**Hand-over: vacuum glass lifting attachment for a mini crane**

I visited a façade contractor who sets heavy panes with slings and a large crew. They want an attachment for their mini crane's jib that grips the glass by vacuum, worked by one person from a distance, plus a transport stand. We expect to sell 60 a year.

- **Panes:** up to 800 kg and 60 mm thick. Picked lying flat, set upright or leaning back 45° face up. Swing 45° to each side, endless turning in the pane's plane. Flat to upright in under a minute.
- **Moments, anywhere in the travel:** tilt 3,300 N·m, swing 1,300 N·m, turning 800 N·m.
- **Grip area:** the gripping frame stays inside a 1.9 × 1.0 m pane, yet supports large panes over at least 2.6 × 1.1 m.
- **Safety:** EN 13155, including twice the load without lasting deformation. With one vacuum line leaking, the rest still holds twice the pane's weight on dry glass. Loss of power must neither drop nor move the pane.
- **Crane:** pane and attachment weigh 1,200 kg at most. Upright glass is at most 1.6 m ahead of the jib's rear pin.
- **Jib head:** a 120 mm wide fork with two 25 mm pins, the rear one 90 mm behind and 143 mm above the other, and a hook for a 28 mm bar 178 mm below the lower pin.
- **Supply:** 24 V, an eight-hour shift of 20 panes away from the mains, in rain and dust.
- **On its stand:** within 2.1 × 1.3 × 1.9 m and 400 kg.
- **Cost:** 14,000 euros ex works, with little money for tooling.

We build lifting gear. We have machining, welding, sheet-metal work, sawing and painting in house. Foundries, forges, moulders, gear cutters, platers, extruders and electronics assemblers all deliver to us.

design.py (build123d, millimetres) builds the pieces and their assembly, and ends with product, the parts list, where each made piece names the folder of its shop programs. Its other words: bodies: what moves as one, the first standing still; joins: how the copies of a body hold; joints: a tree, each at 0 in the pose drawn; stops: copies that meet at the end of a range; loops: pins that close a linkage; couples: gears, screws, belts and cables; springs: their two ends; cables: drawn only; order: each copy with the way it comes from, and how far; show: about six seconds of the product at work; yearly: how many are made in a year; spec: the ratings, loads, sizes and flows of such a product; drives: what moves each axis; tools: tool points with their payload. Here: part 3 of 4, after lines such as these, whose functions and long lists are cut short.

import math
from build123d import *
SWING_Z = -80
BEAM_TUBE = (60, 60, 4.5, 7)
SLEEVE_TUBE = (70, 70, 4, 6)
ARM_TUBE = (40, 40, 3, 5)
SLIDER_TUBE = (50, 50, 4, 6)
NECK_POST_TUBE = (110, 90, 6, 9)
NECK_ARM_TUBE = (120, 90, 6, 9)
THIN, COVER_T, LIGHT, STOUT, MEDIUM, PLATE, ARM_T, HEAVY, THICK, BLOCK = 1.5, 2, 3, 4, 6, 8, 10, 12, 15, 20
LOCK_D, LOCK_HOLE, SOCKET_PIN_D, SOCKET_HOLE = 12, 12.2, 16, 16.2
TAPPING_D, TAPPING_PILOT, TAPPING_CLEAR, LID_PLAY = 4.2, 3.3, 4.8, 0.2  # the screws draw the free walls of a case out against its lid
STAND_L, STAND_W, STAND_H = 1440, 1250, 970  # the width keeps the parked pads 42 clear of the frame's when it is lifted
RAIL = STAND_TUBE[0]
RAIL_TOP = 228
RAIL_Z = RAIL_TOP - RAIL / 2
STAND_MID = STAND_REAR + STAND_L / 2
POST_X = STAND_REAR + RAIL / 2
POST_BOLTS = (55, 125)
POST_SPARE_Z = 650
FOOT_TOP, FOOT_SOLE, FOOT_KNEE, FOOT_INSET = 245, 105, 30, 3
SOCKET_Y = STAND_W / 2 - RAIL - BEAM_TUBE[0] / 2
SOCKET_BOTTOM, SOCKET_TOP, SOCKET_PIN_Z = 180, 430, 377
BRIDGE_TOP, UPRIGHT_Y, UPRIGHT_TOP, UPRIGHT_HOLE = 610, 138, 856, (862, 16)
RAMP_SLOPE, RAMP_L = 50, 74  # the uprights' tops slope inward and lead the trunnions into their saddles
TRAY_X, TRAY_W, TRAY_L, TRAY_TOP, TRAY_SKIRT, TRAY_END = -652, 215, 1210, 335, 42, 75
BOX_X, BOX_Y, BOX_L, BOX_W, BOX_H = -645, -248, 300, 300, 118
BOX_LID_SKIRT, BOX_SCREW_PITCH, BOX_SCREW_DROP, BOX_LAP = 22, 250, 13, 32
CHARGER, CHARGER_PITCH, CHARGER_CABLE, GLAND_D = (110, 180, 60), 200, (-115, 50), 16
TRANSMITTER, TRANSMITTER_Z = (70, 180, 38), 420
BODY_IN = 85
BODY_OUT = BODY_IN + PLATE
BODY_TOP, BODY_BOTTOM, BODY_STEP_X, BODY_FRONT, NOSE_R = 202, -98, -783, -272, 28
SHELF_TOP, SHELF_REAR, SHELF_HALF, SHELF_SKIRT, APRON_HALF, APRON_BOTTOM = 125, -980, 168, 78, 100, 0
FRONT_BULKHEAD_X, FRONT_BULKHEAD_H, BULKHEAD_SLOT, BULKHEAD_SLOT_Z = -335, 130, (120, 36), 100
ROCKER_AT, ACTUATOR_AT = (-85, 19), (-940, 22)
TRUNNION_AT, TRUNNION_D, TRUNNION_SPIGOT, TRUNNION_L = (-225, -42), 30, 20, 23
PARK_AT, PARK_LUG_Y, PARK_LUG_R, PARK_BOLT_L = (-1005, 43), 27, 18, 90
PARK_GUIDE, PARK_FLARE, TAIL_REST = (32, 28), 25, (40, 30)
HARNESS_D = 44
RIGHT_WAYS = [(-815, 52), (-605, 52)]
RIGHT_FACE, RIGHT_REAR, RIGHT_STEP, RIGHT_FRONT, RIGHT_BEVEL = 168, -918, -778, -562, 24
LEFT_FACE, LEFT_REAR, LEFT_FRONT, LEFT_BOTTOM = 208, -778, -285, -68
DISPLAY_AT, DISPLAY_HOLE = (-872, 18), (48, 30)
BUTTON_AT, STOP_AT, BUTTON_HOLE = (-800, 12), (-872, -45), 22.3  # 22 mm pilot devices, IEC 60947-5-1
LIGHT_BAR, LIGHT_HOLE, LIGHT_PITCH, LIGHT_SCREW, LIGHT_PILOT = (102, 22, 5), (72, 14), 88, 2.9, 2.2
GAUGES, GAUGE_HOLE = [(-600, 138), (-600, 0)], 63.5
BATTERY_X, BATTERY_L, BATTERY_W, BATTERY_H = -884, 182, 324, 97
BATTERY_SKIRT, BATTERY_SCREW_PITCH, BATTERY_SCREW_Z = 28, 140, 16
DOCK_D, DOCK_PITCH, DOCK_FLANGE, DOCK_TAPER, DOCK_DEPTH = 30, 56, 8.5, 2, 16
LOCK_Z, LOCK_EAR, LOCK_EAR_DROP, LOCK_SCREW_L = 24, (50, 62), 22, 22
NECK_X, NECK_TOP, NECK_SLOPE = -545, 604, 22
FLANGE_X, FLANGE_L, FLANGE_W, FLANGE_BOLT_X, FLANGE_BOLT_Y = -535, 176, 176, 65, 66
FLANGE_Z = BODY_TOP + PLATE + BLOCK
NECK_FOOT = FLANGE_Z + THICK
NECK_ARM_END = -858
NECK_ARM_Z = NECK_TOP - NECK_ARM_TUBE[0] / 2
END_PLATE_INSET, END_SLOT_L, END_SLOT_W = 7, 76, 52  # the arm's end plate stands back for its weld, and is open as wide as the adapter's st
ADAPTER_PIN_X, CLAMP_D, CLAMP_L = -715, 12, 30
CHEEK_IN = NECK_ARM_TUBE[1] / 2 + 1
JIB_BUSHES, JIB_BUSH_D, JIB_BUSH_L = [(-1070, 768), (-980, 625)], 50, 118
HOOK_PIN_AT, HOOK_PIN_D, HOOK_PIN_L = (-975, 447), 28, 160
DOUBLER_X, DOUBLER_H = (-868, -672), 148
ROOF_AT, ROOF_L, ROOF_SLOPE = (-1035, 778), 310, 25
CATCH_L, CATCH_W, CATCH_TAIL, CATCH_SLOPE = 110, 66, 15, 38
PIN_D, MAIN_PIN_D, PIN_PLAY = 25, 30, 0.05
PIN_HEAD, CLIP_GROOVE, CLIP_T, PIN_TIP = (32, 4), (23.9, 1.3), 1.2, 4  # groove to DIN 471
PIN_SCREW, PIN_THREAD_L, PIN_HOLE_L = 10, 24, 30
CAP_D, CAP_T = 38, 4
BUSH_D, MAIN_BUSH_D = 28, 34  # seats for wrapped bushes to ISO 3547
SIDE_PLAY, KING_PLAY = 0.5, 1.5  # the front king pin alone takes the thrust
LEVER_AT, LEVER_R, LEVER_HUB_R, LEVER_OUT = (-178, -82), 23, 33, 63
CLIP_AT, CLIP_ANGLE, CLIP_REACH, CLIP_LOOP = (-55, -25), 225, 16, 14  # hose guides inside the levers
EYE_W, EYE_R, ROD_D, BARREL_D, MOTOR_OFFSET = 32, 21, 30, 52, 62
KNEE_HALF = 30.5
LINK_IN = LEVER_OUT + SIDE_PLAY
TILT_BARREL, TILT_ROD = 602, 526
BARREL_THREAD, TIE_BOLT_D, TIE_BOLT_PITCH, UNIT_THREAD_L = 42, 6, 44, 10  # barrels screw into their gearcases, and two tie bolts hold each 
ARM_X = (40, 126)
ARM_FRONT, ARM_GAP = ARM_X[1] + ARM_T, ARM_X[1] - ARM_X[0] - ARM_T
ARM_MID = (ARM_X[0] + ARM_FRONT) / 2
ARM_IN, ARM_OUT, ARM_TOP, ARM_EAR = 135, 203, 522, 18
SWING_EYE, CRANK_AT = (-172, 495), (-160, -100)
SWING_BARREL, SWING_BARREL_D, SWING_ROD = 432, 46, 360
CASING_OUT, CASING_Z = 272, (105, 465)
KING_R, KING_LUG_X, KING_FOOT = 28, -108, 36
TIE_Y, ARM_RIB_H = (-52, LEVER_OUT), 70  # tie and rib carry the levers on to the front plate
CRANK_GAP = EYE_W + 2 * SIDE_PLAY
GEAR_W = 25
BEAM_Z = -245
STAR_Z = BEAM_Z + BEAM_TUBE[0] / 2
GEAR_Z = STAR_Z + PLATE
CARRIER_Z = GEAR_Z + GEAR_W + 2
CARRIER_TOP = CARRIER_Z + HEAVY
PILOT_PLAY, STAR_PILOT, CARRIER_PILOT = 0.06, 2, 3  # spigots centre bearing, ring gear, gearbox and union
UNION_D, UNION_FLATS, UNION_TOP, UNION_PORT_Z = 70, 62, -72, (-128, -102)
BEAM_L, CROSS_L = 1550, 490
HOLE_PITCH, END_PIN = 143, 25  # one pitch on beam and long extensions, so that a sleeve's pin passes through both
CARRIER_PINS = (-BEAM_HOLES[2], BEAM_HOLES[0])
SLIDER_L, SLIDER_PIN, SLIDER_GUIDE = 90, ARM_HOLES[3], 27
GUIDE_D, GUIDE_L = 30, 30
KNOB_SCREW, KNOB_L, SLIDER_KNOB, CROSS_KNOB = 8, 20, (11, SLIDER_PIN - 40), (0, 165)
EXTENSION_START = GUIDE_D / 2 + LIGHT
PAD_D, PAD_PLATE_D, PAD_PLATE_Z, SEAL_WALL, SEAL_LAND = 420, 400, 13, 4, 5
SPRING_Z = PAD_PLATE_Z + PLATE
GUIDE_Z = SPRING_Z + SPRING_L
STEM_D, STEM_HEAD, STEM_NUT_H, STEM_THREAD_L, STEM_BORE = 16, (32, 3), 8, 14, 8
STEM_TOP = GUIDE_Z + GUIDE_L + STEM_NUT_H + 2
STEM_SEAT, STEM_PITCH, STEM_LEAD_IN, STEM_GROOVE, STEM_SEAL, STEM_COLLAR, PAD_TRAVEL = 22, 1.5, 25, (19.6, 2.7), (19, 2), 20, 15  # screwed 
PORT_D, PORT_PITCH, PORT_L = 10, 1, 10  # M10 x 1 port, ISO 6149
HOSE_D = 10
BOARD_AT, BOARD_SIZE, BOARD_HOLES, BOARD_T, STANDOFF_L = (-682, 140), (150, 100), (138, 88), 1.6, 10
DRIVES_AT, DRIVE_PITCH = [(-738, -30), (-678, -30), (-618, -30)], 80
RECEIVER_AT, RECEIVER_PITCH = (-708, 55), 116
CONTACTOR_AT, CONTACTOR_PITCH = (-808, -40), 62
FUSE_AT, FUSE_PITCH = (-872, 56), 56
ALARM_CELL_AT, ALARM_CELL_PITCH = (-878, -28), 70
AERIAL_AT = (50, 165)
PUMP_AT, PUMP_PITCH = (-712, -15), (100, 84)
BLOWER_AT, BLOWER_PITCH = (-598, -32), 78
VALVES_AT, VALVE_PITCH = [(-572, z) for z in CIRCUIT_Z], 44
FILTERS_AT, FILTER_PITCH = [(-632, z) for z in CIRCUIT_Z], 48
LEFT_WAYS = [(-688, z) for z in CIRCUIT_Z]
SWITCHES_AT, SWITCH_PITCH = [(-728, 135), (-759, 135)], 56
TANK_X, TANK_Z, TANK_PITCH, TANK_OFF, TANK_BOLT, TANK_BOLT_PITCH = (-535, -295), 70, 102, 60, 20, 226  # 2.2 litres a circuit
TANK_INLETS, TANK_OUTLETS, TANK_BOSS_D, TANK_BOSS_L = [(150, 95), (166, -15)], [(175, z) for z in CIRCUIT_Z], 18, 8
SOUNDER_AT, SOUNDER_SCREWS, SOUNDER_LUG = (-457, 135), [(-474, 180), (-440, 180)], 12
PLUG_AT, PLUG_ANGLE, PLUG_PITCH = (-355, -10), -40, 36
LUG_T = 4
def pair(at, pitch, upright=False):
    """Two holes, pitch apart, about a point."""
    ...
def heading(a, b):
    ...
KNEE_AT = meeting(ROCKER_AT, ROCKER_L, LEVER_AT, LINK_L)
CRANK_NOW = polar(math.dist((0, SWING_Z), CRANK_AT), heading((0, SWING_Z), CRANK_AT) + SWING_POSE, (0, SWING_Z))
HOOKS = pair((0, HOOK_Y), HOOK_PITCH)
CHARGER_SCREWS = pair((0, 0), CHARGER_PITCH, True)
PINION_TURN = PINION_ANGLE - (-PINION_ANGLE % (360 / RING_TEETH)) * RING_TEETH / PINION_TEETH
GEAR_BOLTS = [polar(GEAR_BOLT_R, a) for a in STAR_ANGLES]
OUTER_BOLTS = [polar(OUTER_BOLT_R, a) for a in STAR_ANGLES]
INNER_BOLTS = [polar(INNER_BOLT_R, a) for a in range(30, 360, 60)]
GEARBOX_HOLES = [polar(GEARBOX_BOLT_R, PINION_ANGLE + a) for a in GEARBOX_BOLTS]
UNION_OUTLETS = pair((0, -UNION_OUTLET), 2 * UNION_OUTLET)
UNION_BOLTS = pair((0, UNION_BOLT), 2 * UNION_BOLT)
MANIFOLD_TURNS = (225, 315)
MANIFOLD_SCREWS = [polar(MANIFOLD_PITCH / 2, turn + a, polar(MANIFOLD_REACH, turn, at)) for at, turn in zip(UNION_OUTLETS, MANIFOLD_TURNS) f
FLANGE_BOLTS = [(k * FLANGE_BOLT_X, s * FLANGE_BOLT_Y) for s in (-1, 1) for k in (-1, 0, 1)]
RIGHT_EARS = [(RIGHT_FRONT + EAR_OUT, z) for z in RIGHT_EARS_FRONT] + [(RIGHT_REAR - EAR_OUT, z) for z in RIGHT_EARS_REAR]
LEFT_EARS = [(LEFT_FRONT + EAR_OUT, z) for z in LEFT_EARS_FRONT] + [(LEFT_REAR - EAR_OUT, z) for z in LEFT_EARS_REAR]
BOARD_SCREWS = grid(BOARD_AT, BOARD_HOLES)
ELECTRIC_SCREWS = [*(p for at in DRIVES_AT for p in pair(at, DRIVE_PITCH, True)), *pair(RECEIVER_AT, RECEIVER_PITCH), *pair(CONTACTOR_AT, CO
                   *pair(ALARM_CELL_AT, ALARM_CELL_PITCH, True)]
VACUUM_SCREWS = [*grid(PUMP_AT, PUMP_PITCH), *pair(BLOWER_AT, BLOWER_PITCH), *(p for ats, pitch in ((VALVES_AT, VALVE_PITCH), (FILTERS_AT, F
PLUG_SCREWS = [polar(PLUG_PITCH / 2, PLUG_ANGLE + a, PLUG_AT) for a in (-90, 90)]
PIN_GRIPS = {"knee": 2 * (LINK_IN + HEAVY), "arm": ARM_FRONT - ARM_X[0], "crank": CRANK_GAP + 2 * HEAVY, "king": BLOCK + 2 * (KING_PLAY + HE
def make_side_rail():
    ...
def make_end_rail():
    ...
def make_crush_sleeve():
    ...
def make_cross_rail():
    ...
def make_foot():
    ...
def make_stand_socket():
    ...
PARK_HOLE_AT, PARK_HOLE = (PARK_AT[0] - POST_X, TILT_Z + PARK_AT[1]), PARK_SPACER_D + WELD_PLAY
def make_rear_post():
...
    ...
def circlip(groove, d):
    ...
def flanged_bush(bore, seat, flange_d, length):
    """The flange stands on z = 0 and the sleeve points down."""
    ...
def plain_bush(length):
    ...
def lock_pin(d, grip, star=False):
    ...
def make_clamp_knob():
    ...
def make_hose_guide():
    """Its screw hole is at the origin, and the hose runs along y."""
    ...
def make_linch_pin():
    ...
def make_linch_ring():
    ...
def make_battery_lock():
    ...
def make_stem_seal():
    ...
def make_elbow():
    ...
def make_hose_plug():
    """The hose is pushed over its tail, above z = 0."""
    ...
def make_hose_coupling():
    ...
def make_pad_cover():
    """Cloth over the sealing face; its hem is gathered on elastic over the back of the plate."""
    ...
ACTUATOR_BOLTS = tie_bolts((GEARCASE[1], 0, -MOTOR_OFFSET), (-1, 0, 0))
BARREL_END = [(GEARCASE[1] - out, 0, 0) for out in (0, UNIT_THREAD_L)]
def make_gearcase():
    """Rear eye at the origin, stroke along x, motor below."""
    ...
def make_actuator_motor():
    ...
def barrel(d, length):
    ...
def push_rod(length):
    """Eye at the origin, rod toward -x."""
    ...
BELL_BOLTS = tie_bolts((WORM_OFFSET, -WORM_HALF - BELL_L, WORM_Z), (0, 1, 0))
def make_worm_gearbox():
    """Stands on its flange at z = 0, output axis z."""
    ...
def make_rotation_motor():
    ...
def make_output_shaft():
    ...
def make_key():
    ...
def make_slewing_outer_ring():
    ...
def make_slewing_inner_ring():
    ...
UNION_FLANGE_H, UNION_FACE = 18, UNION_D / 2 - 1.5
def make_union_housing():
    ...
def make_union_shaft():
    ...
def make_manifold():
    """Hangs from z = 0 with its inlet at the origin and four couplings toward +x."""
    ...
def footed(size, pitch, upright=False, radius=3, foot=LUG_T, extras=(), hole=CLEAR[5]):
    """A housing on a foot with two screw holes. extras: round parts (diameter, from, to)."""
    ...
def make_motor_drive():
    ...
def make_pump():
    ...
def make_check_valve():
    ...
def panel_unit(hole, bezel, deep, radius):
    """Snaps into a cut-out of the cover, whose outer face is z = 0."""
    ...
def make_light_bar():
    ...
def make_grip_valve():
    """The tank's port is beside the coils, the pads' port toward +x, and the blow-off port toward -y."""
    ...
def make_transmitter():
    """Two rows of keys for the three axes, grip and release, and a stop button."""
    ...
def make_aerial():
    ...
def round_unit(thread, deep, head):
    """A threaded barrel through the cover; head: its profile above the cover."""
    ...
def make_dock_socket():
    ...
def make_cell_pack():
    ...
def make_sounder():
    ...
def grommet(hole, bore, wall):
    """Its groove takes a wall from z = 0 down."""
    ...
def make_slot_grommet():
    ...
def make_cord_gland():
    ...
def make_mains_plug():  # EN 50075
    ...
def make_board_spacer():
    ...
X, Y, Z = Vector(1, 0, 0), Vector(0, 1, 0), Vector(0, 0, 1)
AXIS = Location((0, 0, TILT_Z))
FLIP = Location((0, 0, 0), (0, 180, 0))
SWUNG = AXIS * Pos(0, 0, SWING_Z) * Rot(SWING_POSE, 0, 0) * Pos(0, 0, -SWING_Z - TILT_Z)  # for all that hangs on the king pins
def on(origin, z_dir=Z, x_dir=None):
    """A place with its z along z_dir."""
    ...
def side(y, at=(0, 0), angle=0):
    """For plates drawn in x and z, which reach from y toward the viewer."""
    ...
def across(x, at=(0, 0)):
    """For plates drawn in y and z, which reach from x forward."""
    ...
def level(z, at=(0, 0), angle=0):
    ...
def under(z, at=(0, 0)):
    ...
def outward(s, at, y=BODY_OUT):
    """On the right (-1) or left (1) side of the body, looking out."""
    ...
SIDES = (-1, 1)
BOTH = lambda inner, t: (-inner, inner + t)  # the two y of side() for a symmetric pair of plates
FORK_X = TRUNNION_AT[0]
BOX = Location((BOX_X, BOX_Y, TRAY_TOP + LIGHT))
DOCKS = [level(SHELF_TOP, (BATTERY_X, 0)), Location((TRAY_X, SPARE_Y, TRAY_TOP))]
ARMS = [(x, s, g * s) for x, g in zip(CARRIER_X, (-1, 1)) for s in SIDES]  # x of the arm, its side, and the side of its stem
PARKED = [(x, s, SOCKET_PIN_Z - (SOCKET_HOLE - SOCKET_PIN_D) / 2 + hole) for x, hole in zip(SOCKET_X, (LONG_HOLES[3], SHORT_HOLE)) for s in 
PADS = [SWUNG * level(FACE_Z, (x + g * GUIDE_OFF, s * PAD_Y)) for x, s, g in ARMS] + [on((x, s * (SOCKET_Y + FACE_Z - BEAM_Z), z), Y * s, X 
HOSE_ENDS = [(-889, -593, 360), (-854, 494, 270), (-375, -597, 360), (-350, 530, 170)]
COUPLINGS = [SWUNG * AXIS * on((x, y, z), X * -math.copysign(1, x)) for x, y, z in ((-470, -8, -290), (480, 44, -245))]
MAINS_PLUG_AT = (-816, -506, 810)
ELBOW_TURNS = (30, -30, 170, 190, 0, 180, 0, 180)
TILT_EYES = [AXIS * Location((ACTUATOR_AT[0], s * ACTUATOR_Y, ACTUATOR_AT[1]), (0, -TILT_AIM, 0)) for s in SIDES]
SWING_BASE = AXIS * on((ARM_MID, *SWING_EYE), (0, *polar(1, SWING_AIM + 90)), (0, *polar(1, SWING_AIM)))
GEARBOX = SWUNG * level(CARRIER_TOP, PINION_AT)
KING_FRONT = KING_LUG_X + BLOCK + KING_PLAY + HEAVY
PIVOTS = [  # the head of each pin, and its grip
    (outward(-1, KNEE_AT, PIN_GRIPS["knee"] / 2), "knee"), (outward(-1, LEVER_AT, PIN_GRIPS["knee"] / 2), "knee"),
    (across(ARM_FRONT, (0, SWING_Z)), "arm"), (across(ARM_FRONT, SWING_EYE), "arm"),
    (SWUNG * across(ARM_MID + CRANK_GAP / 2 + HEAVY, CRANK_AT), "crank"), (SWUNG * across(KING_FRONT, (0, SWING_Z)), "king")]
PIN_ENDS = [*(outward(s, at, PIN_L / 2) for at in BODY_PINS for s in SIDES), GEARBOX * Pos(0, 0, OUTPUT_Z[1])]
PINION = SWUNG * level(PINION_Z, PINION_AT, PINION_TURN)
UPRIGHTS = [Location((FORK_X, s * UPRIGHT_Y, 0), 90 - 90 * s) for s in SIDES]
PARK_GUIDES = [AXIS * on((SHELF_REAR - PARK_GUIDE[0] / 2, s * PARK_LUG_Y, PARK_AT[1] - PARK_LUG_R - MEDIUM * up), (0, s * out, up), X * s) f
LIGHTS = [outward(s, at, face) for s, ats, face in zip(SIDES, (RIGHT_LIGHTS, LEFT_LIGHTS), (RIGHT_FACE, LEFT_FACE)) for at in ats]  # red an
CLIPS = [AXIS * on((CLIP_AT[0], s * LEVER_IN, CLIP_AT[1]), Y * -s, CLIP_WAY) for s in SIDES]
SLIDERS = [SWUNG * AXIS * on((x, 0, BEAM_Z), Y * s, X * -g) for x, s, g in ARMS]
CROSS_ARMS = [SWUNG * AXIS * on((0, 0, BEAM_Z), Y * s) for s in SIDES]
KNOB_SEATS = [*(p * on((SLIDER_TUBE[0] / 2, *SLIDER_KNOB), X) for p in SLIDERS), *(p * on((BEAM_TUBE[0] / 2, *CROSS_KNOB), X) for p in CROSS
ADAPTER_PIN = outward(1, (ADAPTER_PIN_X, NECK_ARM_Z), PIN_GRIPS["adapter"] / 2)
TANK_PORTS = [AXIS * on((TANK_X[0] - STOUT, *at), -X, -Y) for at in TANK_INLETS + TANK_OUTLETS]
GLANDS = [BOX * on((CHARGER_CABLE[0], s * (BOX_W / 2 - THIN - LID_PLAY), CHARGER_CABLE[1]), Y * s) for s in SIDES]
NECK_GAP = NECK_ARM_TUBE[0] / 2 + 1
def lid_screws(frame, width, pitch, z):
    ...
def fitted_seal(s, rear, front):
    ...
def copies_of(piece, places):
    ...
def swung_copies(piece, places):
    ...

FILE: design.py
if __name__ == "__main__":
    unit_screw, lid_screw, elbow, lock_nut = cap_screw(5, 12, 8.5, 5), cap_screw(TAPPING_D, 9.5, 8, 3, 1.5), make_elbow(), hex_nut(10, 8.4, 3)
    light_bar, gearcase, actuator_motor, long_screw, small_nut = make_light_bar(), make_gearcase(), make_actuator_motor(), cap_screw(5, 20, 8.5, 5), hex_nut(5, 4.7, 1.5)
    assembly = Compound(children=[
        *copies_of(make_side_rail(), [on((STAND_MID, s * (STAND_W - RAIL) / 2, RAIL_Z), X, Y * s) for s in SIDES]),  # Side rail
        *copies_of(make_end_rail(), [on((STAND_MID + s * (STAND_L - RAIL) / 2, 0, RAIL_Z), Y, X * s) for s in SIDES]),  # End rail
        on((FORK_X, 0, RAIL_Z), Y) * make_cross_rail(),  # Cross rail-1
        *copies_of(make_foot(), [on((STAND_MID + a * (STAND_L / 2 - FOOT_INSET), b * (STAND_W / 2 - FOOT_INSET), 0), way.cross(Z), way) for a, b, way in ((-1, -1, Y), (-1, 1, X), (1, -1, -X), (1, 1, -Y))]),  # Foot
        *copies_of(make_stand_socket(), [Location((x, s * SOCKET_Y, 0)) for x, s, z in PARKED]),  # Stand socket
        Location((POST_X, 0, 0)) * make_rear_post(),  # Rear post-1
        on((PARK_AT[0], -RAIL / 2, PARK_HOLE_AT[1]), Y) * make_park_spacer(),  # Park spacer-1
        across(POST_X + RAIL / 2, (0, APRON_BOTTOM - TAIL_REST[1] / 2)) * make_tail_rest(),  # Tail rest-1
        *copies_of(make_post_gusset(), [Location((POST_X, 0, RAIL_TOP), 90 * s) for s in SIDES]),  # Post gusset
        *copies_of(make_crush_sleeve(), [*(Location((POST_X, s * y, RAIL_TOP - RAIL)) for s in SIDES for y in POST_BOLTS), on((POST_X, -RAIL / 2, POST_SPARE_Z), Y)]),  # Crush sleeve
        *copies_of(hex_bolt(10, 70), [*(Location((POST_X, s * y, RAIL_TOP + STOUT)) for s in SIDES for y in POST_BOLTS), on((POST_X, RAIL / 2, POST_SPARE_Z), Y)]),  # Post bolt
        *copies_of(lock_nut, [*(on((POST_X, s * y, RAIL_TOP - RAIL), -Z) for s in SIDES for y in POST_BOLTS), on((POST_X, -RAIL / 2, POST_SPARE_Z), -Y)]),  # Post nut
        Location((FORK_X, 0, 0)) * make_fork_post(),  # Fork post-1
        on((FORK_X, 0, BRIDGE_TOP - RAIL / 2), Y) * make_fork_bridge(),  # Fork bridge-1
        *copies_of(make_fork_upright(), UPRIGHTS),  # Fork upright
        *copies_of(make_fork_ramp(), [p * Pos(0, 0, UPRIGHT_TOP) * Rot(RAMP_SLOPE, 0, 0) * Pos(0, 2, 0) for p in UPRIGHTS]),  # Fork ramp
        *copies_of(make_fork_gusset(), [on((FORK_X - s * STOUT / 2, s * RAIL / 2, RAIL_TOP), X * s, Y * s) for s in SIDES]),  # Fork gusset
        *copies_of(make_saddle(), [side(y, TRUNNION_AT) for y in BOTH(UPRIGHT_Y - RAIL / 2 - PLATE, PLATE)]),  # Saddle
        *copies_of(make_tube_cap(), [Location((POST_X, 0, STAND_H - LIGHT)), *(Location((x, s * SOCKET_Y, z - EXTENSION_START)) for x, s, z in PARKED)]),  # Tube cap
        Location((TRAY_X, 0, TRAY_TOP - STOUT)) * make_tray(),  # Tray-1
        Location((BOX_X, BOX_Y, TRAY_TOP)) * make_box_shelf(),  # Box shelf-1
        BOX * make_charger_box(),  # Charger box-1
        BOX * Pos(0, 0, BOX_H) * FLIP * make_charger_lid(),  # Charger lid-1
        BOX * Pos(0, 0, THIN) * footed(CHARGER, CHARGER_PITCH, True),  # Charger-1
        *copies_of(long_screw, [BOX * Pos(*p, THIN + LUG_T) for p in CHARGER_SCREWS]),  # Charger screw
        *copies_of(small_nut, [BOX * Pos(*p, -LIGHT - STOUT) * FLIP for p in CHARGER_SCREWS]),  # Charger nut
        *copies_of(make_cord_gland(), GLANDS),  # Cord gland
        *copies_of(ring(22, GLAND_D, 6), [*(p * Pos(0, 0, -THIN - 6) for p in GLANDS), across(FRONT_BULKHEAD_X - 6, AERIAL_AT)]),  # Gland nut
        Location(MAINS_PLUG_AT) * make_mains_plug(),  # Mains plug-1
        on((FORK_X - RAIL / 2, 0, TRANSMITTER_Z), -X, -Y) * make_transmitter(),  # Radio transmitter-1
        *copies_of(lid_screw, [*(p for d in DOCKS for p in lid_screws(d, BATTERY_W, BATTERY_SCREW_PITCH, BATTERY_SCREW_Z)), *lid_screws(BOX, BOX_W, BOX_SCREW_PITCH, BOX_H - BOX_SCREW_DROP)]),  # Lid screw
        *copies_of(lid_screw, lid_screws(BOX, BOX_W - 2 * (THIN + LID_PLAY), BOX_SCREW_PITCH, BOX_SCREW_DROP)),  # Box screw
        *copies_of(make_battery_case(), DOCKS),  # Battery case
        *copies_of(make_battery_lid(), [d * Pos(0, 0, BATTERY_H) * FLIP for d in DOCKS]),  # Battery lid
        *copies_of(make_cell_pack(), DOCKS),  # Cell pack
        *copies_of(make_dock_socket(), [d * Pos(0, 0, -STOUT) * FLIP for d in DOCKS]),  # Dock socket
        *copies_of(sunk_screw(5, 12), [d * Pos(*p, 0) for d in DOCKS for p in pair((0, 0), DOCK_PITCH)]),  # Dock screw
        *copies_of(make_lock_ear(), [d * on((0, SHELF_HALF + PLATE, 0), -Y) for d in DOCKS]),  # Lock ear
        *copies_of(make_battery_hook(), [d * on((x - STOUT / 2, y, 0), X) for d in DOCKS for x, y in HOOKS]),  # Battery hook
        *copies_of(make_battery_lock(), [d * on((0, SHELF_HALF + PLATE, LOCK_Z), Y) for d in DOCKS]),  # Battery lock
        side(-BODY_IN) * make_right_plate(),  # Right plate-1
        side(BODY_OUT) * make_left_plate(),  # Left plate-1
        *copies_of(grommet(HARNESS_D, HARNESS_D - 4, PLATE), [outward(s, at) for s, ats in zip(SIDES, (RIGHT_WAYS, LEFT_WAYS)) for at in ats]),  # Harness grommet
        level(BODY_TOP) * make_top_plate(),  # Top plate-1
        *copies_of(make_bulkhead(), [across(x, (0, BODY_TOP)) for x in (BODY_STEP_X, FRONT_BULKHEAD_X)]),  # Bulkhead
        across(FRONT_BULKHEAD_X, (0, BULKHEAD_SLOT_Z)) * make_slot_grommet(),  # Slot grommet-1
        level(BODY_TOP + PLATE, (FLANGE_X, 0)) * make_flange_pad(),  # Flange pad-1

        level(SHELF_TOP - STOUT) * make_battery_shelf(),  # Battery shelf-1
        *copies_of(make_park_lug(), [side(y) for y in BOTH(PARK_LUG_Y, PLATE)]),  # Park lug
        *copies_of(make_park_guide(), [p * Pos(0, PARK_GUIDE[1] / 2, 0) for p in PARK_GUIDES]),  # Park guide
        outward(1, PARK_AT, PARK_LUG_Y + PLATE) * hex_bolt(16, PARK_BOLT_L),  # Park bolt-1
        outward(-1, PARK_AT, PARK_LUG_Y + PLATE) * hex_nut(16, WELD_NUT_H[16]),  # Park nut-1
        *copies_of(make_trunnion(), [outward(s, TRUNNION_AT) for s in SIDES]),  # Trunnion
        side(COVER_T - RIGHT_FACE) * make_right_cover(),  # Right cover-1
        side(LEFT_FACE) * make_left_cover(),  # Left cover-1
        fitted_seal(-1, RIGHT_STEP, RIGHT_FRONT + COVER_T),  # Right cover seal-1
        fitted_seal(1, LEFT_REAR, LEFT_FRONT),  # Left cover seal-1
        *copies_of(cap_screw(6, 10, 10.5, 3.3, 2.5), [outward(s, at, BODY_OUT + COVER_T) for s, ats in zip(SIDES, (RIGHT_EARS, LEFT_EARS)) for at in ats]),  # Cover screw
        *copies_of(light_bar, LIGHTS[::2]),  # Red light
        *copies_of(light_bar, LIGHTS[1::2]),  # Green light
        *copies_of(cap_screw(LIGHT_SCREW, 9.5, 5.6, 2.4, 1), [p * Pos(*at, LIGHT_BAR[2]) for p in LIGHTS for at in pair((0, 0), LIGHT_PITCH)]),  # Light screw
        outward(-1, DISPLAY_AT, RIGHT_FACE) * panel_unit(DISPLAY_HOLE, 3, 26, 0.5),  # Battery display-1
        outward(-1, BUTTON_AT, RIGHT_FACE) * round_unit(22, 34, [(14.5, 0), (14.5, 7, 2), (11, 7), (11, 9), (0, 9)]),  # Main switch-1
        outward(-1, STOP_AT, RIGHT_FACE) * round_unit(22, 38, [(14.5, 0), (14.5, 8), (9, 8), (9, 14), (18, 14), (18, 24, 6), (0, 24)]),  # Stop button-1
        *copies_of(ring(29, 22, 6), [outward(-1, at, RIGHT_FACE - COVER_T - 6) for at in (BUTTON_AT, STOP_AT)]),  # Button nut
        *copies_of(round_unit(63, 28, [(35, 0), (35, 6, 3), (30, 6), (30, 4), (0, 4)]), [outward(1, at, LEFT_FACE) for at in GAUGES]),  # Vacuum gauge
        *copies_of(ring(72, 63, 6), [outward(1, at, LEFT_FACE - COVER_T - 6) for at in GAUGES]),  # Gauge nut
        outward(-1, BOARD_AT, BODY_OUT + STANDOFF_L) * make_control_board(),  # Control board-1
        *copies_of(make_board_spacer(), [outward(-1, at) for at in BOARD_SCREWS]),  # Board spacer
        *copies_of(cap_screw(3, 6, 5.6, 2.4, 1), [outward(-1, at, BODY_OUT + STANDOFF_L + BOARD_T) for at in BOARD_SCREWS]),  # Board screw
        *copies_of(make_motor_drive(), [outward(-1, at) for at in DRIVES_AT]),  # Motor drive
        outward(-1, RECEIVER_AT) * footed((100, 46, 30), RECEIVER_PITCH),  # Radio receiver-1
        outward(-1, CONTACTOR_AT) * footed((44, 46, 30), CONTACTOR_PITCH, True, extras=[(8, (x, 0, 30), (x, 0, 40)) for x in (-12, 12)]),  # Contactor-1
        outward(-1, FUSE_AT) * footed((42, 22, 22), FUSE_PITCH),  # Main fuse-1
        outward(-1, ALARM_CELL_AT) * footed((32, 58, 22), ALARM_CELL_PITCH, True),  # Alarm battery-1
        across(FRONT_BULKHEAD_X + MEDIUM, AERIAL_AT) * make_aerial(),  # Aerial-1
        *copies_of(unit_screw, [outward(s, at, BODY_OUT + LUG_T) for s, ats in zip(SIDES, (ELECTRIC_SCREWS, VACUUM_SCREWS)) for at in ats]),  # Unit screw
        outward(-1, SOUNDER_AT, BODY_IN) * make_sounder(),  # Sounder-1
        *copies_of(long_screw, [outward(-1, at) for at in SOUNDER_SCREWS]),  # Sounder screw
        level(BODY_TOP + PLATE, PLUG_AT, PLUG_ANGLE) * footed((62, 24, 28), PLUG_PITCH, True, extras=[(16, (31, 0, 15), (52, 0, 15))]),  # Crane plug-1
        *copies_of(unit_screw, [level(BODY_TOP + PLATE + LUG_T, at) for at in PLUG_SCREWS]),  # Plug screw
        outward(1, PUMP_AT) * make_pump(),  # Vacuum pump-1
        outward(1, BLOWER_AT) * footed((64, 40, 36), BLOWER_PITCH),  # Blow-off pump-1
        *copies_of(make_grip_valve(), [outward(1, at) for at in VALVES_AT]),  # Grip valve
        *copies_of(footed((34, 34, 30), FILTER_PITCH, True, extras=[(30, (0, 0, 30), (0, 0, 58)), (12, (-22, 0, 20), (22, 0, 20))]), [outward(1, at) for at in FILTERS_AT]),  # Line filter
        *copies_of(footed((30, 42, 24), SWITCH_PITCH, True, extras=[(26, (0, 0, 24), (0, 0, 48))]), [outward(1, at) for at in SWITCHES_AT]),  # Vacuum switch
        *copies_of(make_tank_tube(), [AXIS * on((0, *at), X) for at in pair((BODY_OUT + TANK_OFF, TANK_Z), TANK_PITCH, True)]),  # Tank tube
        AXIS * on((TANK_X[0] - STOUT, BODY_OUT, TANK_Z), X, -Z) * make_tank_end(),  # Tank end-1
        AXIS * on((TANK_X[1] + STOUT, BODY_OUT, TANK_Z), -X, Z) * make_tank_back(),  # Tank back-1
        *copies_of(make_tank_boss(), TANK_PORTS),  # Tank boss
        *copies_of(make_check_valve(), [p * Pos(0, 0, TANK_BOSS_L) for p in TANK_PORTS[:2]]),  # Check valve
        *copies_of(elbow, [p * Pos(0, 0, TANK_BOSS_L) for p in TANK_PORTS[2:]]),  # Tank elbow
        level(FLANGE_Z, (FLANGE_X, 0)) * make_neck_flange(),  # Neck flange-1
        *copies_of(ring(30, 17, 3), [level(NECK_FOOT, (FLANGE_X + x, y)) for x, y in FLANGE_BOLTS]),  # Neck washer
        *copies_of(hex_bolt(16, 35), [level(NECK_FOOT + 3, (FLANGE_X + x, y)) for x, y in FLANGE_BOLTS]),  # Neck bolt
        level(NECK_FOOT, (NECK_X, 0)) * make_neck_post(),  # Neck post-1
        level(NECK_FOOT + NECK_POST_H, (NECK_X, 0)) * Rot(0, NECK_SLOPE, 0) * make_neck_cap(),  # Neck cap-1
        AXIS * on((0, 0, NECK_ARM_Z), X, Z) * make_neck_arm(),  # Neck arm-1
        side(NECK_ARM_TUBE[1] / 2, (ADAPTER_PIN_X, NECK_ARM_Z)) * make_neck_boss(),  # Neck boss-1
        across(NECK_ARM_END + 1 + END_PLATE_INSET, (0, NECK_ARM_Z)) * make_neck_end_plate(),  # Neck end plate-1
        *copies_of(make_neck_gusset(), [side(y, (NECK_BACK, NECK_TOP - NECK_ARM_TUBE[0])) for y in BOTH(26, PLATE)]),  # Neck gusset
        *copies_of(make_neck_rib(), [*(AXIS * on((FLANGE_X + k * FLANGE_BOLT_X / 2 - s * PLATE / 2, s * NECK_POST_TUBE[1] / 2, NECK_FOOT), X * s, Y * s) for s in SIDES for k in SIDES),
                                     side(PLATE / 2, (NECK_BACK + NECK_POST_TUBE[0], NECK_FOOT))]),  # Neck rib
        *copies_of(make_adapter_cheek(), [side(y) for y in BOTH(CHEEK_IN, PLATE)]),  # Adapter cheek
        *copies_of(make_adapter_doubler(), [side(y, (sum(DOUBLER_X) / 2, NECK_ARM_Z)) for y in BOTH(CHEEK_IN + PLATE, THICK)]),  # Adapter doubler
        *copies_of(make_adapter_web(), [level(NECK_ARM_Z + z, (WEB_X, 0)) for z in BOTH(NECK_GAP + HEAVY, -HEAVY)]),  # Adapter web
        level(NECK_TOP + CLAMP_L, (ADAPTER_PIN_X, 0)) * hex_bolt(CLAMP_D, CLAMP_L),  # Clamp screw-1
        level(NECK_ARM_Z + NECK_GAP + HEAVY, (ADAPTER_PIN_X, 0)) * hex_nut(CLAMP_D, 10.8),  # Clamp nut-1
        across(NECK_ARM_END - PLATE, (0, NECK_ARM_Z)) * make_adapter_stop(),  # Adapter stop-1
        level(ROOF_AT[1], (ROOF_AT[0], 0)) * Rot(0, ROOF_SLOPE, 0) * Pos(ROOF_L / 2, 0, -MEDIUM) * make_adapter_roof(),  # Adapter roof-1
        level(HOOK_PIN_AT[1], (HOOK_PIN_AT[0], 0)) * Rot(0, CATCH_SLOPE, 0) * Pos(CATCH_TAIL - CATCH_L / 2, 0, -HOOK_PIN_D / 2 - MEDIUM) * make_adapter_catch(),  # Adapter catch-1
        *copies_of(make_jib_bush(), [side(JIB_BUSH_L / 2, at) for at in JIB_BUSHES]),  # Jib bush
        side(HOOK_PIN_L / 2, HOOK_PIN_AT) * make_hook_pin(),  # Hook pin-1
        ADAPTER_PIN * make_adapter_pin(),  # Adapter pin-1
        ADAPTER_PIN * Pos(0, 0, LINCH_Z) * make_linch_pin(),  # Linch pin-1
        ADAPTER_PIN * Pos(0, 0, LINCH_Z) * make_linch_ring(),  # Linch ring-1
        side(PIN_L / 2) * make_main_pin(),  # Main pin-1
        *copies_of(make_body_pin(), [side(PIN_L / 2, at) for at in (ROCKER_AT, ACTUATOR_AT)]),  # Body pin
        *copies_of(make_pin_cap(), PIN_ENDS),  # Pin cap
        *copies_of(hex_bolt(PIN_SCREW, 25), [p * Pos(0, 0, CAP_T) for p in PIN_ENDS]),  # Cap bolt
        *copies_of(make_eye_spacer(), [*(outward(s, ACTUATOR_AT, LINK_IN) for s in SIDES), *(across(ARM_MID + x, SWING_EYE) for x in BOTH(ARM_GAP / 2, -SPACER_L))]),  # Eye spacer
        side(KNEE_HALF, ACTUATOR_AT) * make_middle_spacer(),  # Middle spacer-1
        side(PLATE / 2) * make_eye_lug(),  # Eye lug-1
        *copies_of(gearcase, TILT_EYES),  # Tilt gearcase
        *copies_of(actuator_motor, TILT_EYES),  # Tilt motor
        *copies_of(barrel(BARREL_D, TILT_BARREL), TILT_EYES),  # Tilt barrel
        *copies_of(push_rod(TILT_ROD), [p * Pos(math.dist(ACTUATOR_AT, KNEE_AT), 0, 0) for p in TILT_EYES]),  # Tilt rod
        side(HUB_L / 2, ROCKER_AT) * make_rocker_hub(),  # Rocker hub-1
        *copies_of(make_rocker_plate(), [side(y, ROCKER_AT, heading(ROCKER_AT, KNEE_AT)) for y in BOTH(KNEE_TUBE_L / 2, HEAVY)]),  # Rocker plate
        side(KNEE_TUBE_L / 2, KNEE_AT) * make_knee_tube(),  # Knee tube-1
        *copies_of(make_tilt_link(), [side(y, LEVER_AT, heading(LEVER_AT, KNEE_AT)) for y in BOTH(LINK_IN, HEAVY)]),  # Tilt link
        *copies_of(plain_bush(HEAVY), [side(y, at) for y in BOTH(LINK_IN, HEAVY) for at in (LEVER_AT, KNEE_AT)]),  # Link bush
        *copies_of(make_knee_pin(), [p for p, grip in PIVOTS[:2]]),  # Knee pin
        *copies_of(make_arm_pin(), [p for p, grip in PIVOTS[2:4]]),  # Arm pin
        PIVOTS[4][0] * make_crank_pin(),  # Crank pin-1
        PIVOTS[5][0] * make_king_pin(),  # King pin-1
        *copies_of(circlip(CLIP_GROOVE[0], 31), [p * Pos(0, 0, -PIN_GRIPS[grip] - SIDE_PLAY - CLIP_T - 0.05) for p, grip in PIVOTS]),  # Circlip
        side(TILT_HUB_L / 2) * make_tilt_hub(),  # Tilt hub-1
        *copies_of(flanged_bush(MAIN_PIN_D, MAIN_BUSH_D, 42, 26), [outward(s, (0, 0), TILT_HUB_L / 2) for s in SIDES]),  # Main bush
        *copies_of(flanged_bush(PIN_D, BUSH_D, 35, 21.5), [*(outward(s, ROCKER_AT, HUB_L / 2) for s in SIDES), *(AXIS * on((ARM_MID + s * KING_TUBE_L / 2, 0, SWING_Z), X * s) for s in SIDES)]),  # Pivot bush
        *copies_of(make_tilt_lever(), [side(y) for y in BOTH(LEVER_IN, HEAVY)]),  # Tilt lever
        *copies_of(make_hose_guide(), CLIPS),  # Hose guide
        *copies_of(cap_screw(5, 25, 8.5, 5), [outward(s, CLIP_AT, LEVER_OUT) for s in SIDES]),  # Guide screw
        *copies_of(small_nut, [p * Pos(0, 0, 2) for p in CLIPS]),  # Guide nut
        across(KING_LUG_X) * make_king_lug(),  # King lug-1
        across(KING_LUG_X, (0, SWING_Z)) * plain_bush(BLOCK),  # King bush-1
        *copies_of(make_arm_plate(), [across(x) for x in ARM_X]),  # Arm plate
        level(ARM_EAR - BLOCK, (ARM_MID, sum(TIE_Y) / 2)) * make_arm_tie(),  # Arm tie-1
        side(LEVER_OUT, (ARM_MID, ARM_EAR - BLOCK - ARM_RIB_H / 2)) * make_arm_rib(),  # Arm rib-1
        side(LIGHT - CASING_OUT) * make_swing_casing(),  # Swing casing-1
        SWING_BASE * gearcase,  # Swing gearcase-1
        SWING_BASE * actuator_motor,  # Swing motor-1
        SWING_BASE * barrel(SWING_BARREL_D, SWING_BARREL),  # Swing barrel-1
        SWING_BASE * Pos(math.dist(SWING_EYE, CRANK_NOW), 0, 0) * push_rod(SWING_ROD),  # Swing rod-1
        SWUNG * level(CARRIER_Z) * make_carrier_plate(),  # Carrier plate-1
        *swung_copies(make_crank_lug(), [across(ARM_MID + x) for x in BOTH(CRANK_GAP / 2 + HEAVY, -HEAVY)]),  # Crank lug
        *swung_copies(make_carrier_lug(), [across(x) for x in (KING_LUG_X - KING_PLAY - HEAVY, KING_FRONT - HEAVY)]),  # Carrier lug
        SWUNG * across(ARM_MID - KING_TUBE_L / 2, (0, SWING_Z)) * make_king_tube(),  # King tube-1
        SWUNG * level(GEAR_Z) * make_slewing_inner_ring(),  # Slewing inner ring-1
        SWUNG * level(GEAR_Z) * make_slewing_outer_ring(),  # Slewing outer ring-1
        *swung_copies(cap_screw(12, 30, 18, 12), [level(CARRIER_TOP, at) for at in INNER_BOLTS]),  # Bearing bolt
        GEARBOX * make_worm_gearbox(),  # Worm gearbox-1
        GEARBOX * make_rotation_motor(),  # Rotation motor-1
        GEARBOX * Rot(0, 0, PINION_TURN) * make_output_shaft(),  # Output shaft-1
        PINION * make_key(),  # Key-1
        PINION * make_pinion(),  # Pinion-1
        *copies_of(cap_screw(8, 25, 13, 8), [GEARBOX * Pos(*at, -HEAVY) * FLIP for at in GEARBOX_HOLES]),  # Gearbox screw
        SWUNG * AXIS * make_union_housing(),  # Union housing-1
        *swung_copies(elbow, [AXIS * on((0, -UNION_FACE, z), -Y, -X) for z in UNION_PORT_Z]),  # Union elbow
        SWUNG * level(GEAR_Z) * make_union_shaft(),  # Union shaft-1
        *swung_copies(cap_screw(8, 25, 13, 8), [under(STAR_Z, at) for at in UNION_BOLTS]),  # Union screw
        SWUNG * level(GEAR_Z) * make_ring_gear(),  # Ring gear-1
        *swung_copies(cap_screw(10, 25, 16, 10), [under(STAR_Z, at) for at in GEAR_BOLTS + OUTER_BOLTS]),  # Ring bolt
        SWUNG * level(STAR_Z) * make_star_plate(),  # Star plate-1
        SWUNG * level(STAR_Z - BEAM_TUBE[0] - MEDIUM) * make_hub_plate(),  # Hub plate-1
        SWUNG * AXIS * on((0, 0, BEAM_Z), X) * make_beam(),  # Beam-1
        *copies_of(make_cross_arm(), CROSS_ARMS),  # Cross arm
        *swung_copies(ring(HOSE_D, 7, 28), [level(STAR_Z - 10, at) for at in UNION_OUTLETS]),  # Union nipple
        *swung_copies(make_manifold(), [level(STAR_Z, at, turn) for at, turn in zip(UNION_OUTLETS, MANIFOLD_TURNS)]),  # Manifold
        *swung_copies(unit_screw, [under(STAR_Z - LUG_T, at) for at in MANIFOLD_SCREWS]),  # Manifold screw
        *swung_copies(make_carrier_sleeve(), [AXIS * on((x, 0, BEAM_Z), X) for x in CARRIER_PINS]),  # Carrier sleeve
        *swung_copies(make_carrier_arm(), [AXIS * on((x, 0, BEAM_Z), Y * s) for x, s, g in ARMS]),  # Carrier arm
        *copies_of(make_slider(), SLIDERS),  # Slider
        *copies_of(hex_nut(KNOB_SCREW, WELD_NUT_H[KNOB_SCREW]), KNOB_SEATS),  # Knob nut
        *copies_of(make_clamp_knob(), [p * Pos(0, 0, KNOB_L - (SLIDER_TUBE[0] - ARM_TUBE[0]) / 2) for p in KNOB_SEATS]),  # Clamp knob
        *swung_copies(lock_pin(LOCK_D, SLEEVE_TUBE[0], star=True), [outward(-1, (x, BEAM_Z), SLEEVE_TUBE[0] / 2) for x in CARRIER_PINS]),  # Sleeve pin
        *copies_of(lock_pin(LOCK_D, SLIDER_TUBE[0]), [p * on((SLIDER_TUBE[0] / 2, 0, SLIDER_PIN), X) for p in SLIDERS]),  # Slider pin
        *copies_of(lock_pin(SOCKET_PIN_D, BEAM_TUBE[0]), [*(SWUNG * outward(-1, (s * (BEAM_L / 2 - END_PIN), BEAM_Z), BEAM_TUBE[0] / 2) for s in SIDES), *(SWUNG * across(BEAM_TUBE[0] / 2, (s * (CROSS_L / 2 - END_PIN), BEAM_Z)) for s in SIDES),
                                            *(on((x - BEAM_TUBE[0] / 2, s * SOCKET_Y, SOCKET_PIN_Z), -X) for x, s, z in PARKED)]),  # Socket pin
        *copies_of(make_long_extension(), [on((x, s * SOCKET_Y, z), -Z) for x, s, z in PARKED[:2]]),  # Long extension
        *copies_of(make_short_extension(), [on((x, s * SOCKET_Y, z), -Z) for x, s, z in PARKED[2:]]),  # Short extension
        *copies_of(make_stem_guide(), [p * Pos(0, 0, GUIDE_Z) for p in PADS]),  # Stem guide
        *copies_of(make_pad_plate(), [p * Pos(0, 0, PAD_PLATE_Z) for p in PADS]),  # Pad plate
        *copies_of(make_pad_seal(), PADS),  # Pad seal
        *copies_of(make_pad_cover(), PADS),  # Pad cover
        *copies_of(make_pad_stem(), PADS),  # Pad stem
        *copies_of(make_stem_seal(), [p * Pos(0, 0, PAD_PLATE_Z + STEM_SEAL[1] / 2) for p in PADS]),  # Stem seal
        *copies_of(make_pad_spring(), [p * Pos(0, 0, SPRING_Z) for p in PADS]),  # Pad spring
        *copies_of(hex_nut(STEM_D, STEM_NUT_H), [p * Pos(0, 0, GUIDE_Z + GUIDE_L) for p in PADS]),  # Stem nut
        *copies_of(elbow, [p * Location((0, 0, STEM_TOP), turn) for p, turn in zip(PADS, ELBOW_TURNS)]),  # Pad elbow
        *copies_of(make_hose_plug(), [Location(at) for at in HOSE_ENDS]),  # Hose plug
        *copies_of(make_hose_coupling(), COUPLINGS),  # Hose coupling
    ])


# ---------------------------------------------------------------- product
S235, S355, S690, DC01, CHROMOLY = "mild steel S235", "structural steel S355", "structural steel S690", "steel DC01", "alloy steel 42CrMo4"
ZINC, BLACK, GREY, ORANGE = "zinc steel", "#2b2c2e paint", "#47494c paint", "#f04a12 paint"


def made(material, finish, *names, **more):
    return {name: {"folder": name.lower().replace(" ", "_"), "material": material, "finish": finish, **more} for name in names}


def bought(what, finish, material, grams, **more):
    return {"bought": what, "finish": finish, "material": material, "grams": grams, **more}


def thread(male, d, pitch, start, end, points=((0, 0),)):
    return [{"male": male, "d": d, "pitch": pitch, "from": [*p, start], "to": [*p, end]} for p in points]


def lying_thread(male, d, pitch, spans):
    return [{"male": male, "d": d, "pitch": pitch, "from": list(start), "to": list(end)} for start, end in spans]


CASE_THREADS = lying_thread(False, BARREL_THREAD, 1.5, [BARREL_END]) + lying_thread(False, TIE_BOLT_D, 1, ACTUATOR_BOLTS)
BARREL_THREADS, MOTOR_THREADS = lying_thread(True, BARREL_THREAD, 1.5, [BARREL_END]), lying_thread(True, TIE_BOLT_D, 1, ACTUATOR_BOLTS)
TILT_ACTUATOR = "linear actuator 24 V 225 W, 18 kN, 420 stroke, 6 mm/s, self-locking screw that holds 22 kN at rest, adjustable end switches"
SWING_ACTUATOR = "linear actuator 24 V 200 W, 17.5 kN, 250 stroke, 5 mm/s, self-locking screw that holds 30 kN at rest, adjustable end switches"
GEARMOTOR = "worm gear motor 24 V 200 W 3000 rpm, 400:1, 150 N m and 225 N m peak, hollow shaft 30, with brake"
SLEWING_RING = "four-point slewing bearing 176 x 280 x 27, sealed"
PATCH = "with thread lock patch to DIN 267-28"  # for screws whose grip is under one diameter
LINCH_PIN = "linch pin 6 x 40 with spring ring"
UNION = "two-passage rotary union for vacuum, flanged"
PUSH_IN = bought("push-in elbow M10x1 for 10 mm hose", "nickel", "brass", 25, threads=thread(True, PORT_D, PORT_PITCH, 0, -7))
STEEL, ALUMINIUM, PLASTIC, BRONZE = "steel", "aluminium", "PA6", "phosphor bronze"

# Bolts and screws without a lock nut or a patch go in with medium threadlocker, the pad stems and their nuts with the strong grade; hose fittings have their own sealing rings
PIECES = {
    **made(S235, ZINC, "Side rail", "End rail", "Cross rail", "Foot", "Stand socket", "Rear post", "Post gusset", "Fork post", "Fork bridge", "Fork upright", "Fork gusset", "Saddle", "Tube cap",
           "Tray", "Box shelf", "Lock ear", "Pin cap", "Tank tube", "Tank end", "Tank back", "Crush sleeve", "Park spacer", "Tail rest", "Fork ramp", "Battery hook"),
    **made(S235, ZINC, "Tank boss", threads=thread(False, PORT_D, PORT_PITCH, TANK_BOSS_L, 0)),
    **made(DC01, ZINC, "Battery case", "Battery lid"),
    **made(DC01, BLACK, "Charger box", "Charger lid"),
    **made(DC01, ORANGE, "Right cover", "Left cover"),
    **made(S235, BLACK, "Battery shelf", "Swing casing"),

    **made(S690, BLACK, "Right plate", "Tilt lever"),  # twice the load would make S355 yield here
    **made(S355, BLACK, "Left plate", "Top plate", "Bulkhead", "Flange pad", "Park lug", "Trunnion", "Rocker hub", "Rocker plate", "Knee tube", "Tilt hub",
           "King lug", "Arm plate", "Arm tie", "Arm rib", "Eye spacer", "Middle spacer", "Eye lug", "Park guide"),
    **made(S355, GREY, "Neck flange", "Neck post", "Neck cap", "Neck arm", "Neck boss", "Neck end plate", "Neck gusset", "Neck rib", "Adapter cheek", "Adapter doubler", "Adapter web", "Adapter stop", "Adapter roof", "Jib bush", "Hook pin"),
    **made(S355, "#d0182c paint", "Adapter catch"),
    **made(S355, ZINC, "Tilt link", "Carrier plate", "Crank lug", "Carrier lug", "King tube", "Star plate", "Hub plate", "Beam", "Cross arm", "Carrier sleeve", "Carrier arm", "Slider",
           "Long extension", "Short extension", "Stem guide"),
    **made(CHROMOLY, ZINC, "Adapter pin", "Knee pin", "Arm pin", "Crank pin", "King pin", "Main pin", "Body pin"),  # all 42CrMo4 is bought quenched and tempered
    **made(CHROMOLY, ZINC, "Pad stem", threads=thread(True, STEM_D, 2, STEM_TOP, STEM_TOP - STEM_THREAD_L) + thread(False, PORT_D, PORT_PITCH, STEM_TOP, STEM_TOP - PORT_L)
           + thread(True, STEM_SEAT, STEM_PITCH, SPRING_Z, STEM_RELIEF)),
    **made("steel C45", ZINC, "Ring gear"),
    **made(CHROMOLY, "blackened steel", "Pinion"),
    **made("aluminium 6061-T6", "aluminium", "Pad plate", threads=thread(False, STEM_SEAT, STEM_PITCH, 0, PLATE)),
    **made("rubber EPDM", "#b4b4ae rubber", "Pad seal"),
    **made("stainless steel 304", "stainless steel", "Pad spring"),
    **made("FR4", "green", "Control board"),
    "Post bolt": {"bought": "ISO4017 M10x70"},
    "Post nut": {"bought": "ISO7040 M10"},
    "Park bolt": {"bought": "ISO4017 M16x90"},
    "Park nut": bought("weld nut DIN 929 M16", BLACK, STEEL, 30, threads=thread(False, 16, 2, 0, WELD_NUT_H[16])),
    "Knob nut": bought("weld nut DIN 929 M8", ZINC, STEEL, 5, threads=thread(False, KNOB_SCREW, 1.25, 0, WELD_NUT_H[KNOB_SCREW])),
    "Clamp knob": bought("star knob 36 with screw M8 x 20 and locking patch", "black plastic", STEEL, 25, threads=thread(True, KNOB_SCREW, 1.25, 0, -KNOB_L)),
    "Neck bolt": {"bought": "ISO4017 M16x35"},
    "Neck washer": {"bought": "ISO7089 M16"},
    "Clamp screw": {"bought": "ISO4017 M12x30"},
    "Clamp nut": {"bought": "ISO4032 M12"},
    "Cap bolt": {"bought": f"ISO4017 M10x25 {PATCH}"},
    "Bearing bolt": {"bought": "ISO4762 M12x30"},
    "Ring bolt": {"bought": f"ISO4762 M10x25 {PATCH}"},
    **{name: {"bought": "ISO4762 M8x25"} for name in ("Gearbox screw", "Union screw")},
    "Cover screw": {"bought": f"ISO7380 M6x10 {PATCH}"},
    "Board screw": {"bought": "ISO7045 M3x6"},
    **{name: {"bought": "TAPPING 4.2x9.5"} for name in ("Lid screw", "Box screw")},
    "Light screw": {"bought": "TAPPING 2.9x9.5"},
    "Stem nut": {"bought": "ISO4035 M16"},
    "Stem seal": {"bought": "ORING 19x2"},
    **{name: {"bought": "ISO4762 M5x12"} for name in ("Unit screw", "Plug screw", "Manifold screw")},
    **{name: {"bought": "ISO4762 M5x20"} for name in ("Charger screw", "Sounder screw")},
    "Guide screw": {"bought": "ISO4762 M5x25"},
    **{name: {"bought": "ISO7040 M5"} for name in ("Charger nut", "Guide nut")},
    "Dock screw": {"bought": "ISO10642 M5x12"},
    "Circlip": bought("circlip DIN 471 25 x 1.2", "blackened steel", "spring steel", 2, flexible=True),
    "Key": bought("parallel key DIN 6885 A 8 x 7 x 80", STEEL, "steel C45", 34),
    "Linch pin": bought(LINCH_PIN, ZINC, STEEL, 15),
    "Linch ring": bought(LINCH_PIN, ZINC, "spring steel", 5, flexible=True),
    "Main bush": bought("flanged bronze bush with solid lubricant 30 x 34 x 26", "bronze", BRONZE, 52),
    "Pivot bush": bought("flanged bronze bush with solid lubricant 25 x 28 x 21.5", "bronze", BRONZE, 28),
    "Link bush": bought("bronze bush with solid lubricant 25 x 28 x 12", "bronze", BRONZE, 13),
    "King bush": bought("bronze bush with solid lubricant 25 x 28 x 20", "bronze", BRONZE, 22),
    **{name: bought(f"ball lock pin {d} x {tube[0]} with knob", "black plastic", STEEL, round((45 + tube[0]) * (d / LOCK_D) ** 2))
       for name, d, tube in (("Sleeve pin", LOCK_D, SLEEVE_TUBE), ("Socket pin", SOCKET_PIN_D, BEAM_TUBE), ("Slider pin", LOCK_D, SLIDER_TUBE))},
    "Battery lock": bought("tommy screw M8 x 22 with locking patch", "stainless steel", STEEL, 90, threads=thread(True, 8, 1.25, 0, -LOCK_SCREW_L)),
    "Board spacer": bought("hexagon spacer M3 x 10, male and female", "brass", "brass", 2, threads=thread(True, 3, 0.5, 0, -6) + thread(False, 3, 0.5, STANDOFF_L, STANDOFF_L - 7)),
    "Pad cover": bought("cloth cover with elastic hem for a 420 vacuum pad", "#1d1d1f fabric", "fabric", 90),
    "Hose plug": bought("quick-coupling plug DN 5 with hose tail", "nickel", "brass", 9),
    "Hose coupling": bought("self-closing quick coupling DN 5 with hose tail", "nickel", "brass", 30),
    "Union nipple": bought("push-in double stem 10 x 28", "nickel", "brass", 10),
    "Cord gland": bought("cable gland M16x1.5 for 4 to 8 mm", "black plastic", PLASTIC, 7, threads=thread(True, GLAND_D, 1.5, 0, -8)),
    "Gland nut": bought("ring nut M16x1.5", "black plastic", PLASTIC, 1, threads=thread(False, GLAND_D, 1.5, 0, 6)),
    "Mains plug": bought("moulded Euro plug 250 V 2.5 A", "black plastic", "PVC", 20),
    "Slot grommet": bought("edge protector for 6 mm plate, 280 long", "black rubber", "rubber EPDM", 8),
    "Harness grommet": bought("grommet 40 x 44 x 8", "black rubber", "rubber EPDM", 6),
    "Right cover seal": bought("clip-on edge seal for 2 mm sheet, 208 long", "black rubber", "rubber EPDM", 14),
    "Left cover seal": bought("clip-on edge seal for 2 mm sheet, 483 long", "black rubber", "rubber EPDM", 32),
    "Hose guide": bought("P-clip 11 for an M5 screw", "black plastic", PLASTIC, 2),
    "Pad elbow": PUSH_IN, "Tank elbow": PUSH_IN, "Union elbow": PUSH_IN,
    "Tilt gearcase": bought(TILT_ACTUATOR, ALUMINIUM, ALUMINIUM, 1500, threads=CASE_THREADS),
    "Tilt motor": bought(TILT_ACTUATOR, "black paint", STEEL, 1400, threads=MOTOR_THREADS),
    "Tilt barrel": bought(TILT_ACTUATOR, "black paint", STEEL, 2400, threads=BARREL_THREADS),
    "Tilt rod": bought(TILT_ACTUATOR, "chrome", STEEL, 1400),
    "Swing gearcase": bought(SWING_ACTUATOR, "black paint", ALUMINIUM, 1500, threads=CASE_THREADS),
    "Swing motor": bought(SWING_ACTUATOR, "black paint", STEEL, 1400, threads=MOTOR_THREADS),
    "Swing barrel": bought(SWING_ACTUATOR, "#77777a paint", STEEL, 1700, threads=BARREL_THREADS),
    "Swing rod": bought(SWING_ACTUATOR, "chrome", STEEL, 1000),
    "Worm gearbox": bought(GEARMOTOR, ALUMINIUM, ALUMINIUM, 3800, threads=thread(False, 8, 1.25, 0, 18, GEARBOX_HOLES) + lying_thread(False, TIE_BOLT_D, 1, BELL_BOLTS)),
    "Rotation motor": bought(GEARMOTOR, "black paint", STEEL, 4200, threads=lying_thread(True, TIE_BOLT_D, 1, BELL_BOLTS)),
    "Output shaft": bought(GEARMOTOR, STEEL, STEEL, 900),
    "Slewing inner ring": bought(SLEWING_RING, STEEL, STEEL, 3100, threads=thread(False, 12, 1.75, GEAR_W + 2, STAR_PILOT + 1, INNER_BOLTS)),
    "Slewing outer ring": bought(SLEWING_RING, STEEL, STEEL, 3900, threads=thread(False, 10, 1.5, 0, GEAR_W, OUTER_BOLTS)),
    "Union housing": bought(UNION, ALUMINIUM, ALUMINIUM, 800, threads=lying_thread(False, PORT_D, PORT_PITCH, [((0, -UNION_FACE, z), (0, PORT_L - UNION_FACE, z)) for z in UNION_PORT_Z])),
    "Union shaft": bought(UNION, ALUMINIUM, ALUMINIUM, 1300, threads=thread(False, 8, 1.25, 0, UNION_FLANGE_H, UNION_BOLTS)),
    "Manifold": bought("vacuum manifold with four self-closing couplings", ALUMINIUM, ALUMINIUM, 220),
    "Vacuum pump": bought("diaphragm vacuum pump 24 V 60 W, 40 l/min, two inlets, on rubber mounts", "#8a8c8e paint", ALUMINIUM, 1700),
    "Blow-off pump": bought("diaphragm air pump 24 V 10 W, 12 l/min, two outlets", "#8a8c8e paint", ALUMINIUM, 280),
    "Grip valve": bought("3/2 impulse valve 24 V 8 W with a grip and a release coil, stays as set without current", "black plastic", "brass", 300),
    "Line filter": bought("vacuum line filter with water trap", "grey plastic", PLASTIC, 70),
    "Vacuum switch": bought("adjustable vacuum switch 24 V 1 A", "grey plastic", PLASTIC, 90),
    "Check valve": bought("check valve M10x1", "brass", "brass", 35, threads=thread(True, PORT_D, PORT_PITCH, 0, -7)),
    "Vacuum gauge": bought("panel vacuum gauge 63, -1 to 0 bar", "stainless steel", STEEL, 150, threads=thread(True, 63, 1.5, 0, -11)),
    "Gauge nut": bought("ring nut M63x1.5", "black plastic", PLASTIC, 8, threads=thread(False, 63, 1.5, 0, 6)),
    "Main switch": bought("22 mm two-pole on-off switch 24 V 10 A", "black plastic", PLASTIC, 35, threads=thread(True, 22, 1.5, 0, -11)),
    "Stop button": bought("22 mm emergency stop button 24 V 3 A, two break contacts", "red plastic", PLASTIC, 50, threads=thread(True, 22, 1.5, 0, -11)),
    "Button nut": bought("ring nut M22x1.5", "black plastic", PLASTIC, 2, threads=thread(False, 22, 1.5, 0, 6)),
    "Battery display": bought("snap-in battery indicator 24 V 0.5 W", "black plastic", "ABS", 40),
    "Red light": bought("LED bar, red, 24 V 2 W", "#8c0c22 plastic", "PC", 25),
    "Green light": bought("LED bar, green, 24 V 2 W", "#18b85c plastic", "PC", 25),
    "Sounder": bought("alarm sounder for 24 V 1 W, works down to 6 V", "grey plastic", "ABS", 80, threads=thread(False, 5, 0.8, 0, -SOUNDER_LUG, [(x - SOUNDER_AT[0], z - SOUNDER_AT[1]) for x, z in SOUNDER_SCREWS])),
    "Crane plug": bought("sealed 6-pole connector 24 V 10 A", ALUMINIUM, ALUMINIUM, 130),
    "Motor drive": bought("reversing PWM motor drive 24 V 30 A with current limit and brake output", "black anodised aluminium", ALUMINIUM, 230),
    "Radio receiver": bought("radio control receiver 24 V 3 W with stop relay, release relay and aerial socket", "yellow plastic", "ABS", 250),
    "Radio transmitter": bought("hand transmitter with cells, ten keys, stop button and a magnet in its back", "yellow plastic", "ABS", 380),
    "Aerial": bought("puck aerial with stud M16x1.5 and coaxial lead", "black plastic", "ABS", 60, threads=thread(True, GLAND_D, 1.5, 0, -15)),
    "Alarm battery": bought("9 V lithium block in a closed holder with lead", "black plastic", "ABS", 60),
    "Contactor": bought("contactor 24 V 80 A, coil 4 W", "black plastic", PLASTIC, 200),
    "Main fuse": bought("fuse box with 50 A and 10 A fuses and a minus stud", "black plastic", PLASTIC, 50),
    "Dock socket": bought("keyed two-pole battery socket 24 V 80 A with brass inserts", "black plastic", PLASTIC, 80, threads=thread(False, 5, 0.8, 0, DOCK_FLANGE, pair((0, 0), DOCK_PITCH))),
    "Cell pack": bought("LiFePO4 battery 24 V 25 Ah with protection, thermistor and two-pole plug", "blue plastic", "ABS", 6000),
    "Charger": bought("enclosed battery charger 230 V to 24 V 8 A, class II, with fuse", "black plastic", "ABS V0", 1100),
}


# ---------------------------------------------------------------- cables and hoses
def run(d, finish, *route):
    """route: a body's name, then its points (x, y, z), (x, y, z, direction) or mouths."""
    stations, body = [], "body"
    for item in route:
        frame = {"stand": Location(), "carrier": SWUNG * AXIS, "pad frame": SWUNG * AXIS}.get(body, AXIS)
        if isinstance(item, str):
            body = item
        elif isinstance(item, Axis):
            stations.append((body, item.position, [item.direction]))
        else:
            stations.append((body, (frame * Pos(*item[:3])).position, [mouth(frame, (0, 0, 0), way).direction for way in item[3:]]))
    chords = [(b[1] - a[1]).normalized() for a, b in zip(stations, stations[1:])]
    ways = [way[0] if way else a + b for (body, at, way), a, b in zip(stations, chords[:1] + chords, chords + chords[-1:])]
    return {"d": d, "finish": finish, "through": [[body, [round(v, 1) for v in at], [round(v, 3) for v in way.normalized()]] for (body, at, _), way in zip(stations, ways)]}


def lead(d, *route):
    return run(d, "black rubber", *route)


def mouth(place, at, way):
    """A point of a placed piece and the direction there."""
    return Axis(at, way).located(place)
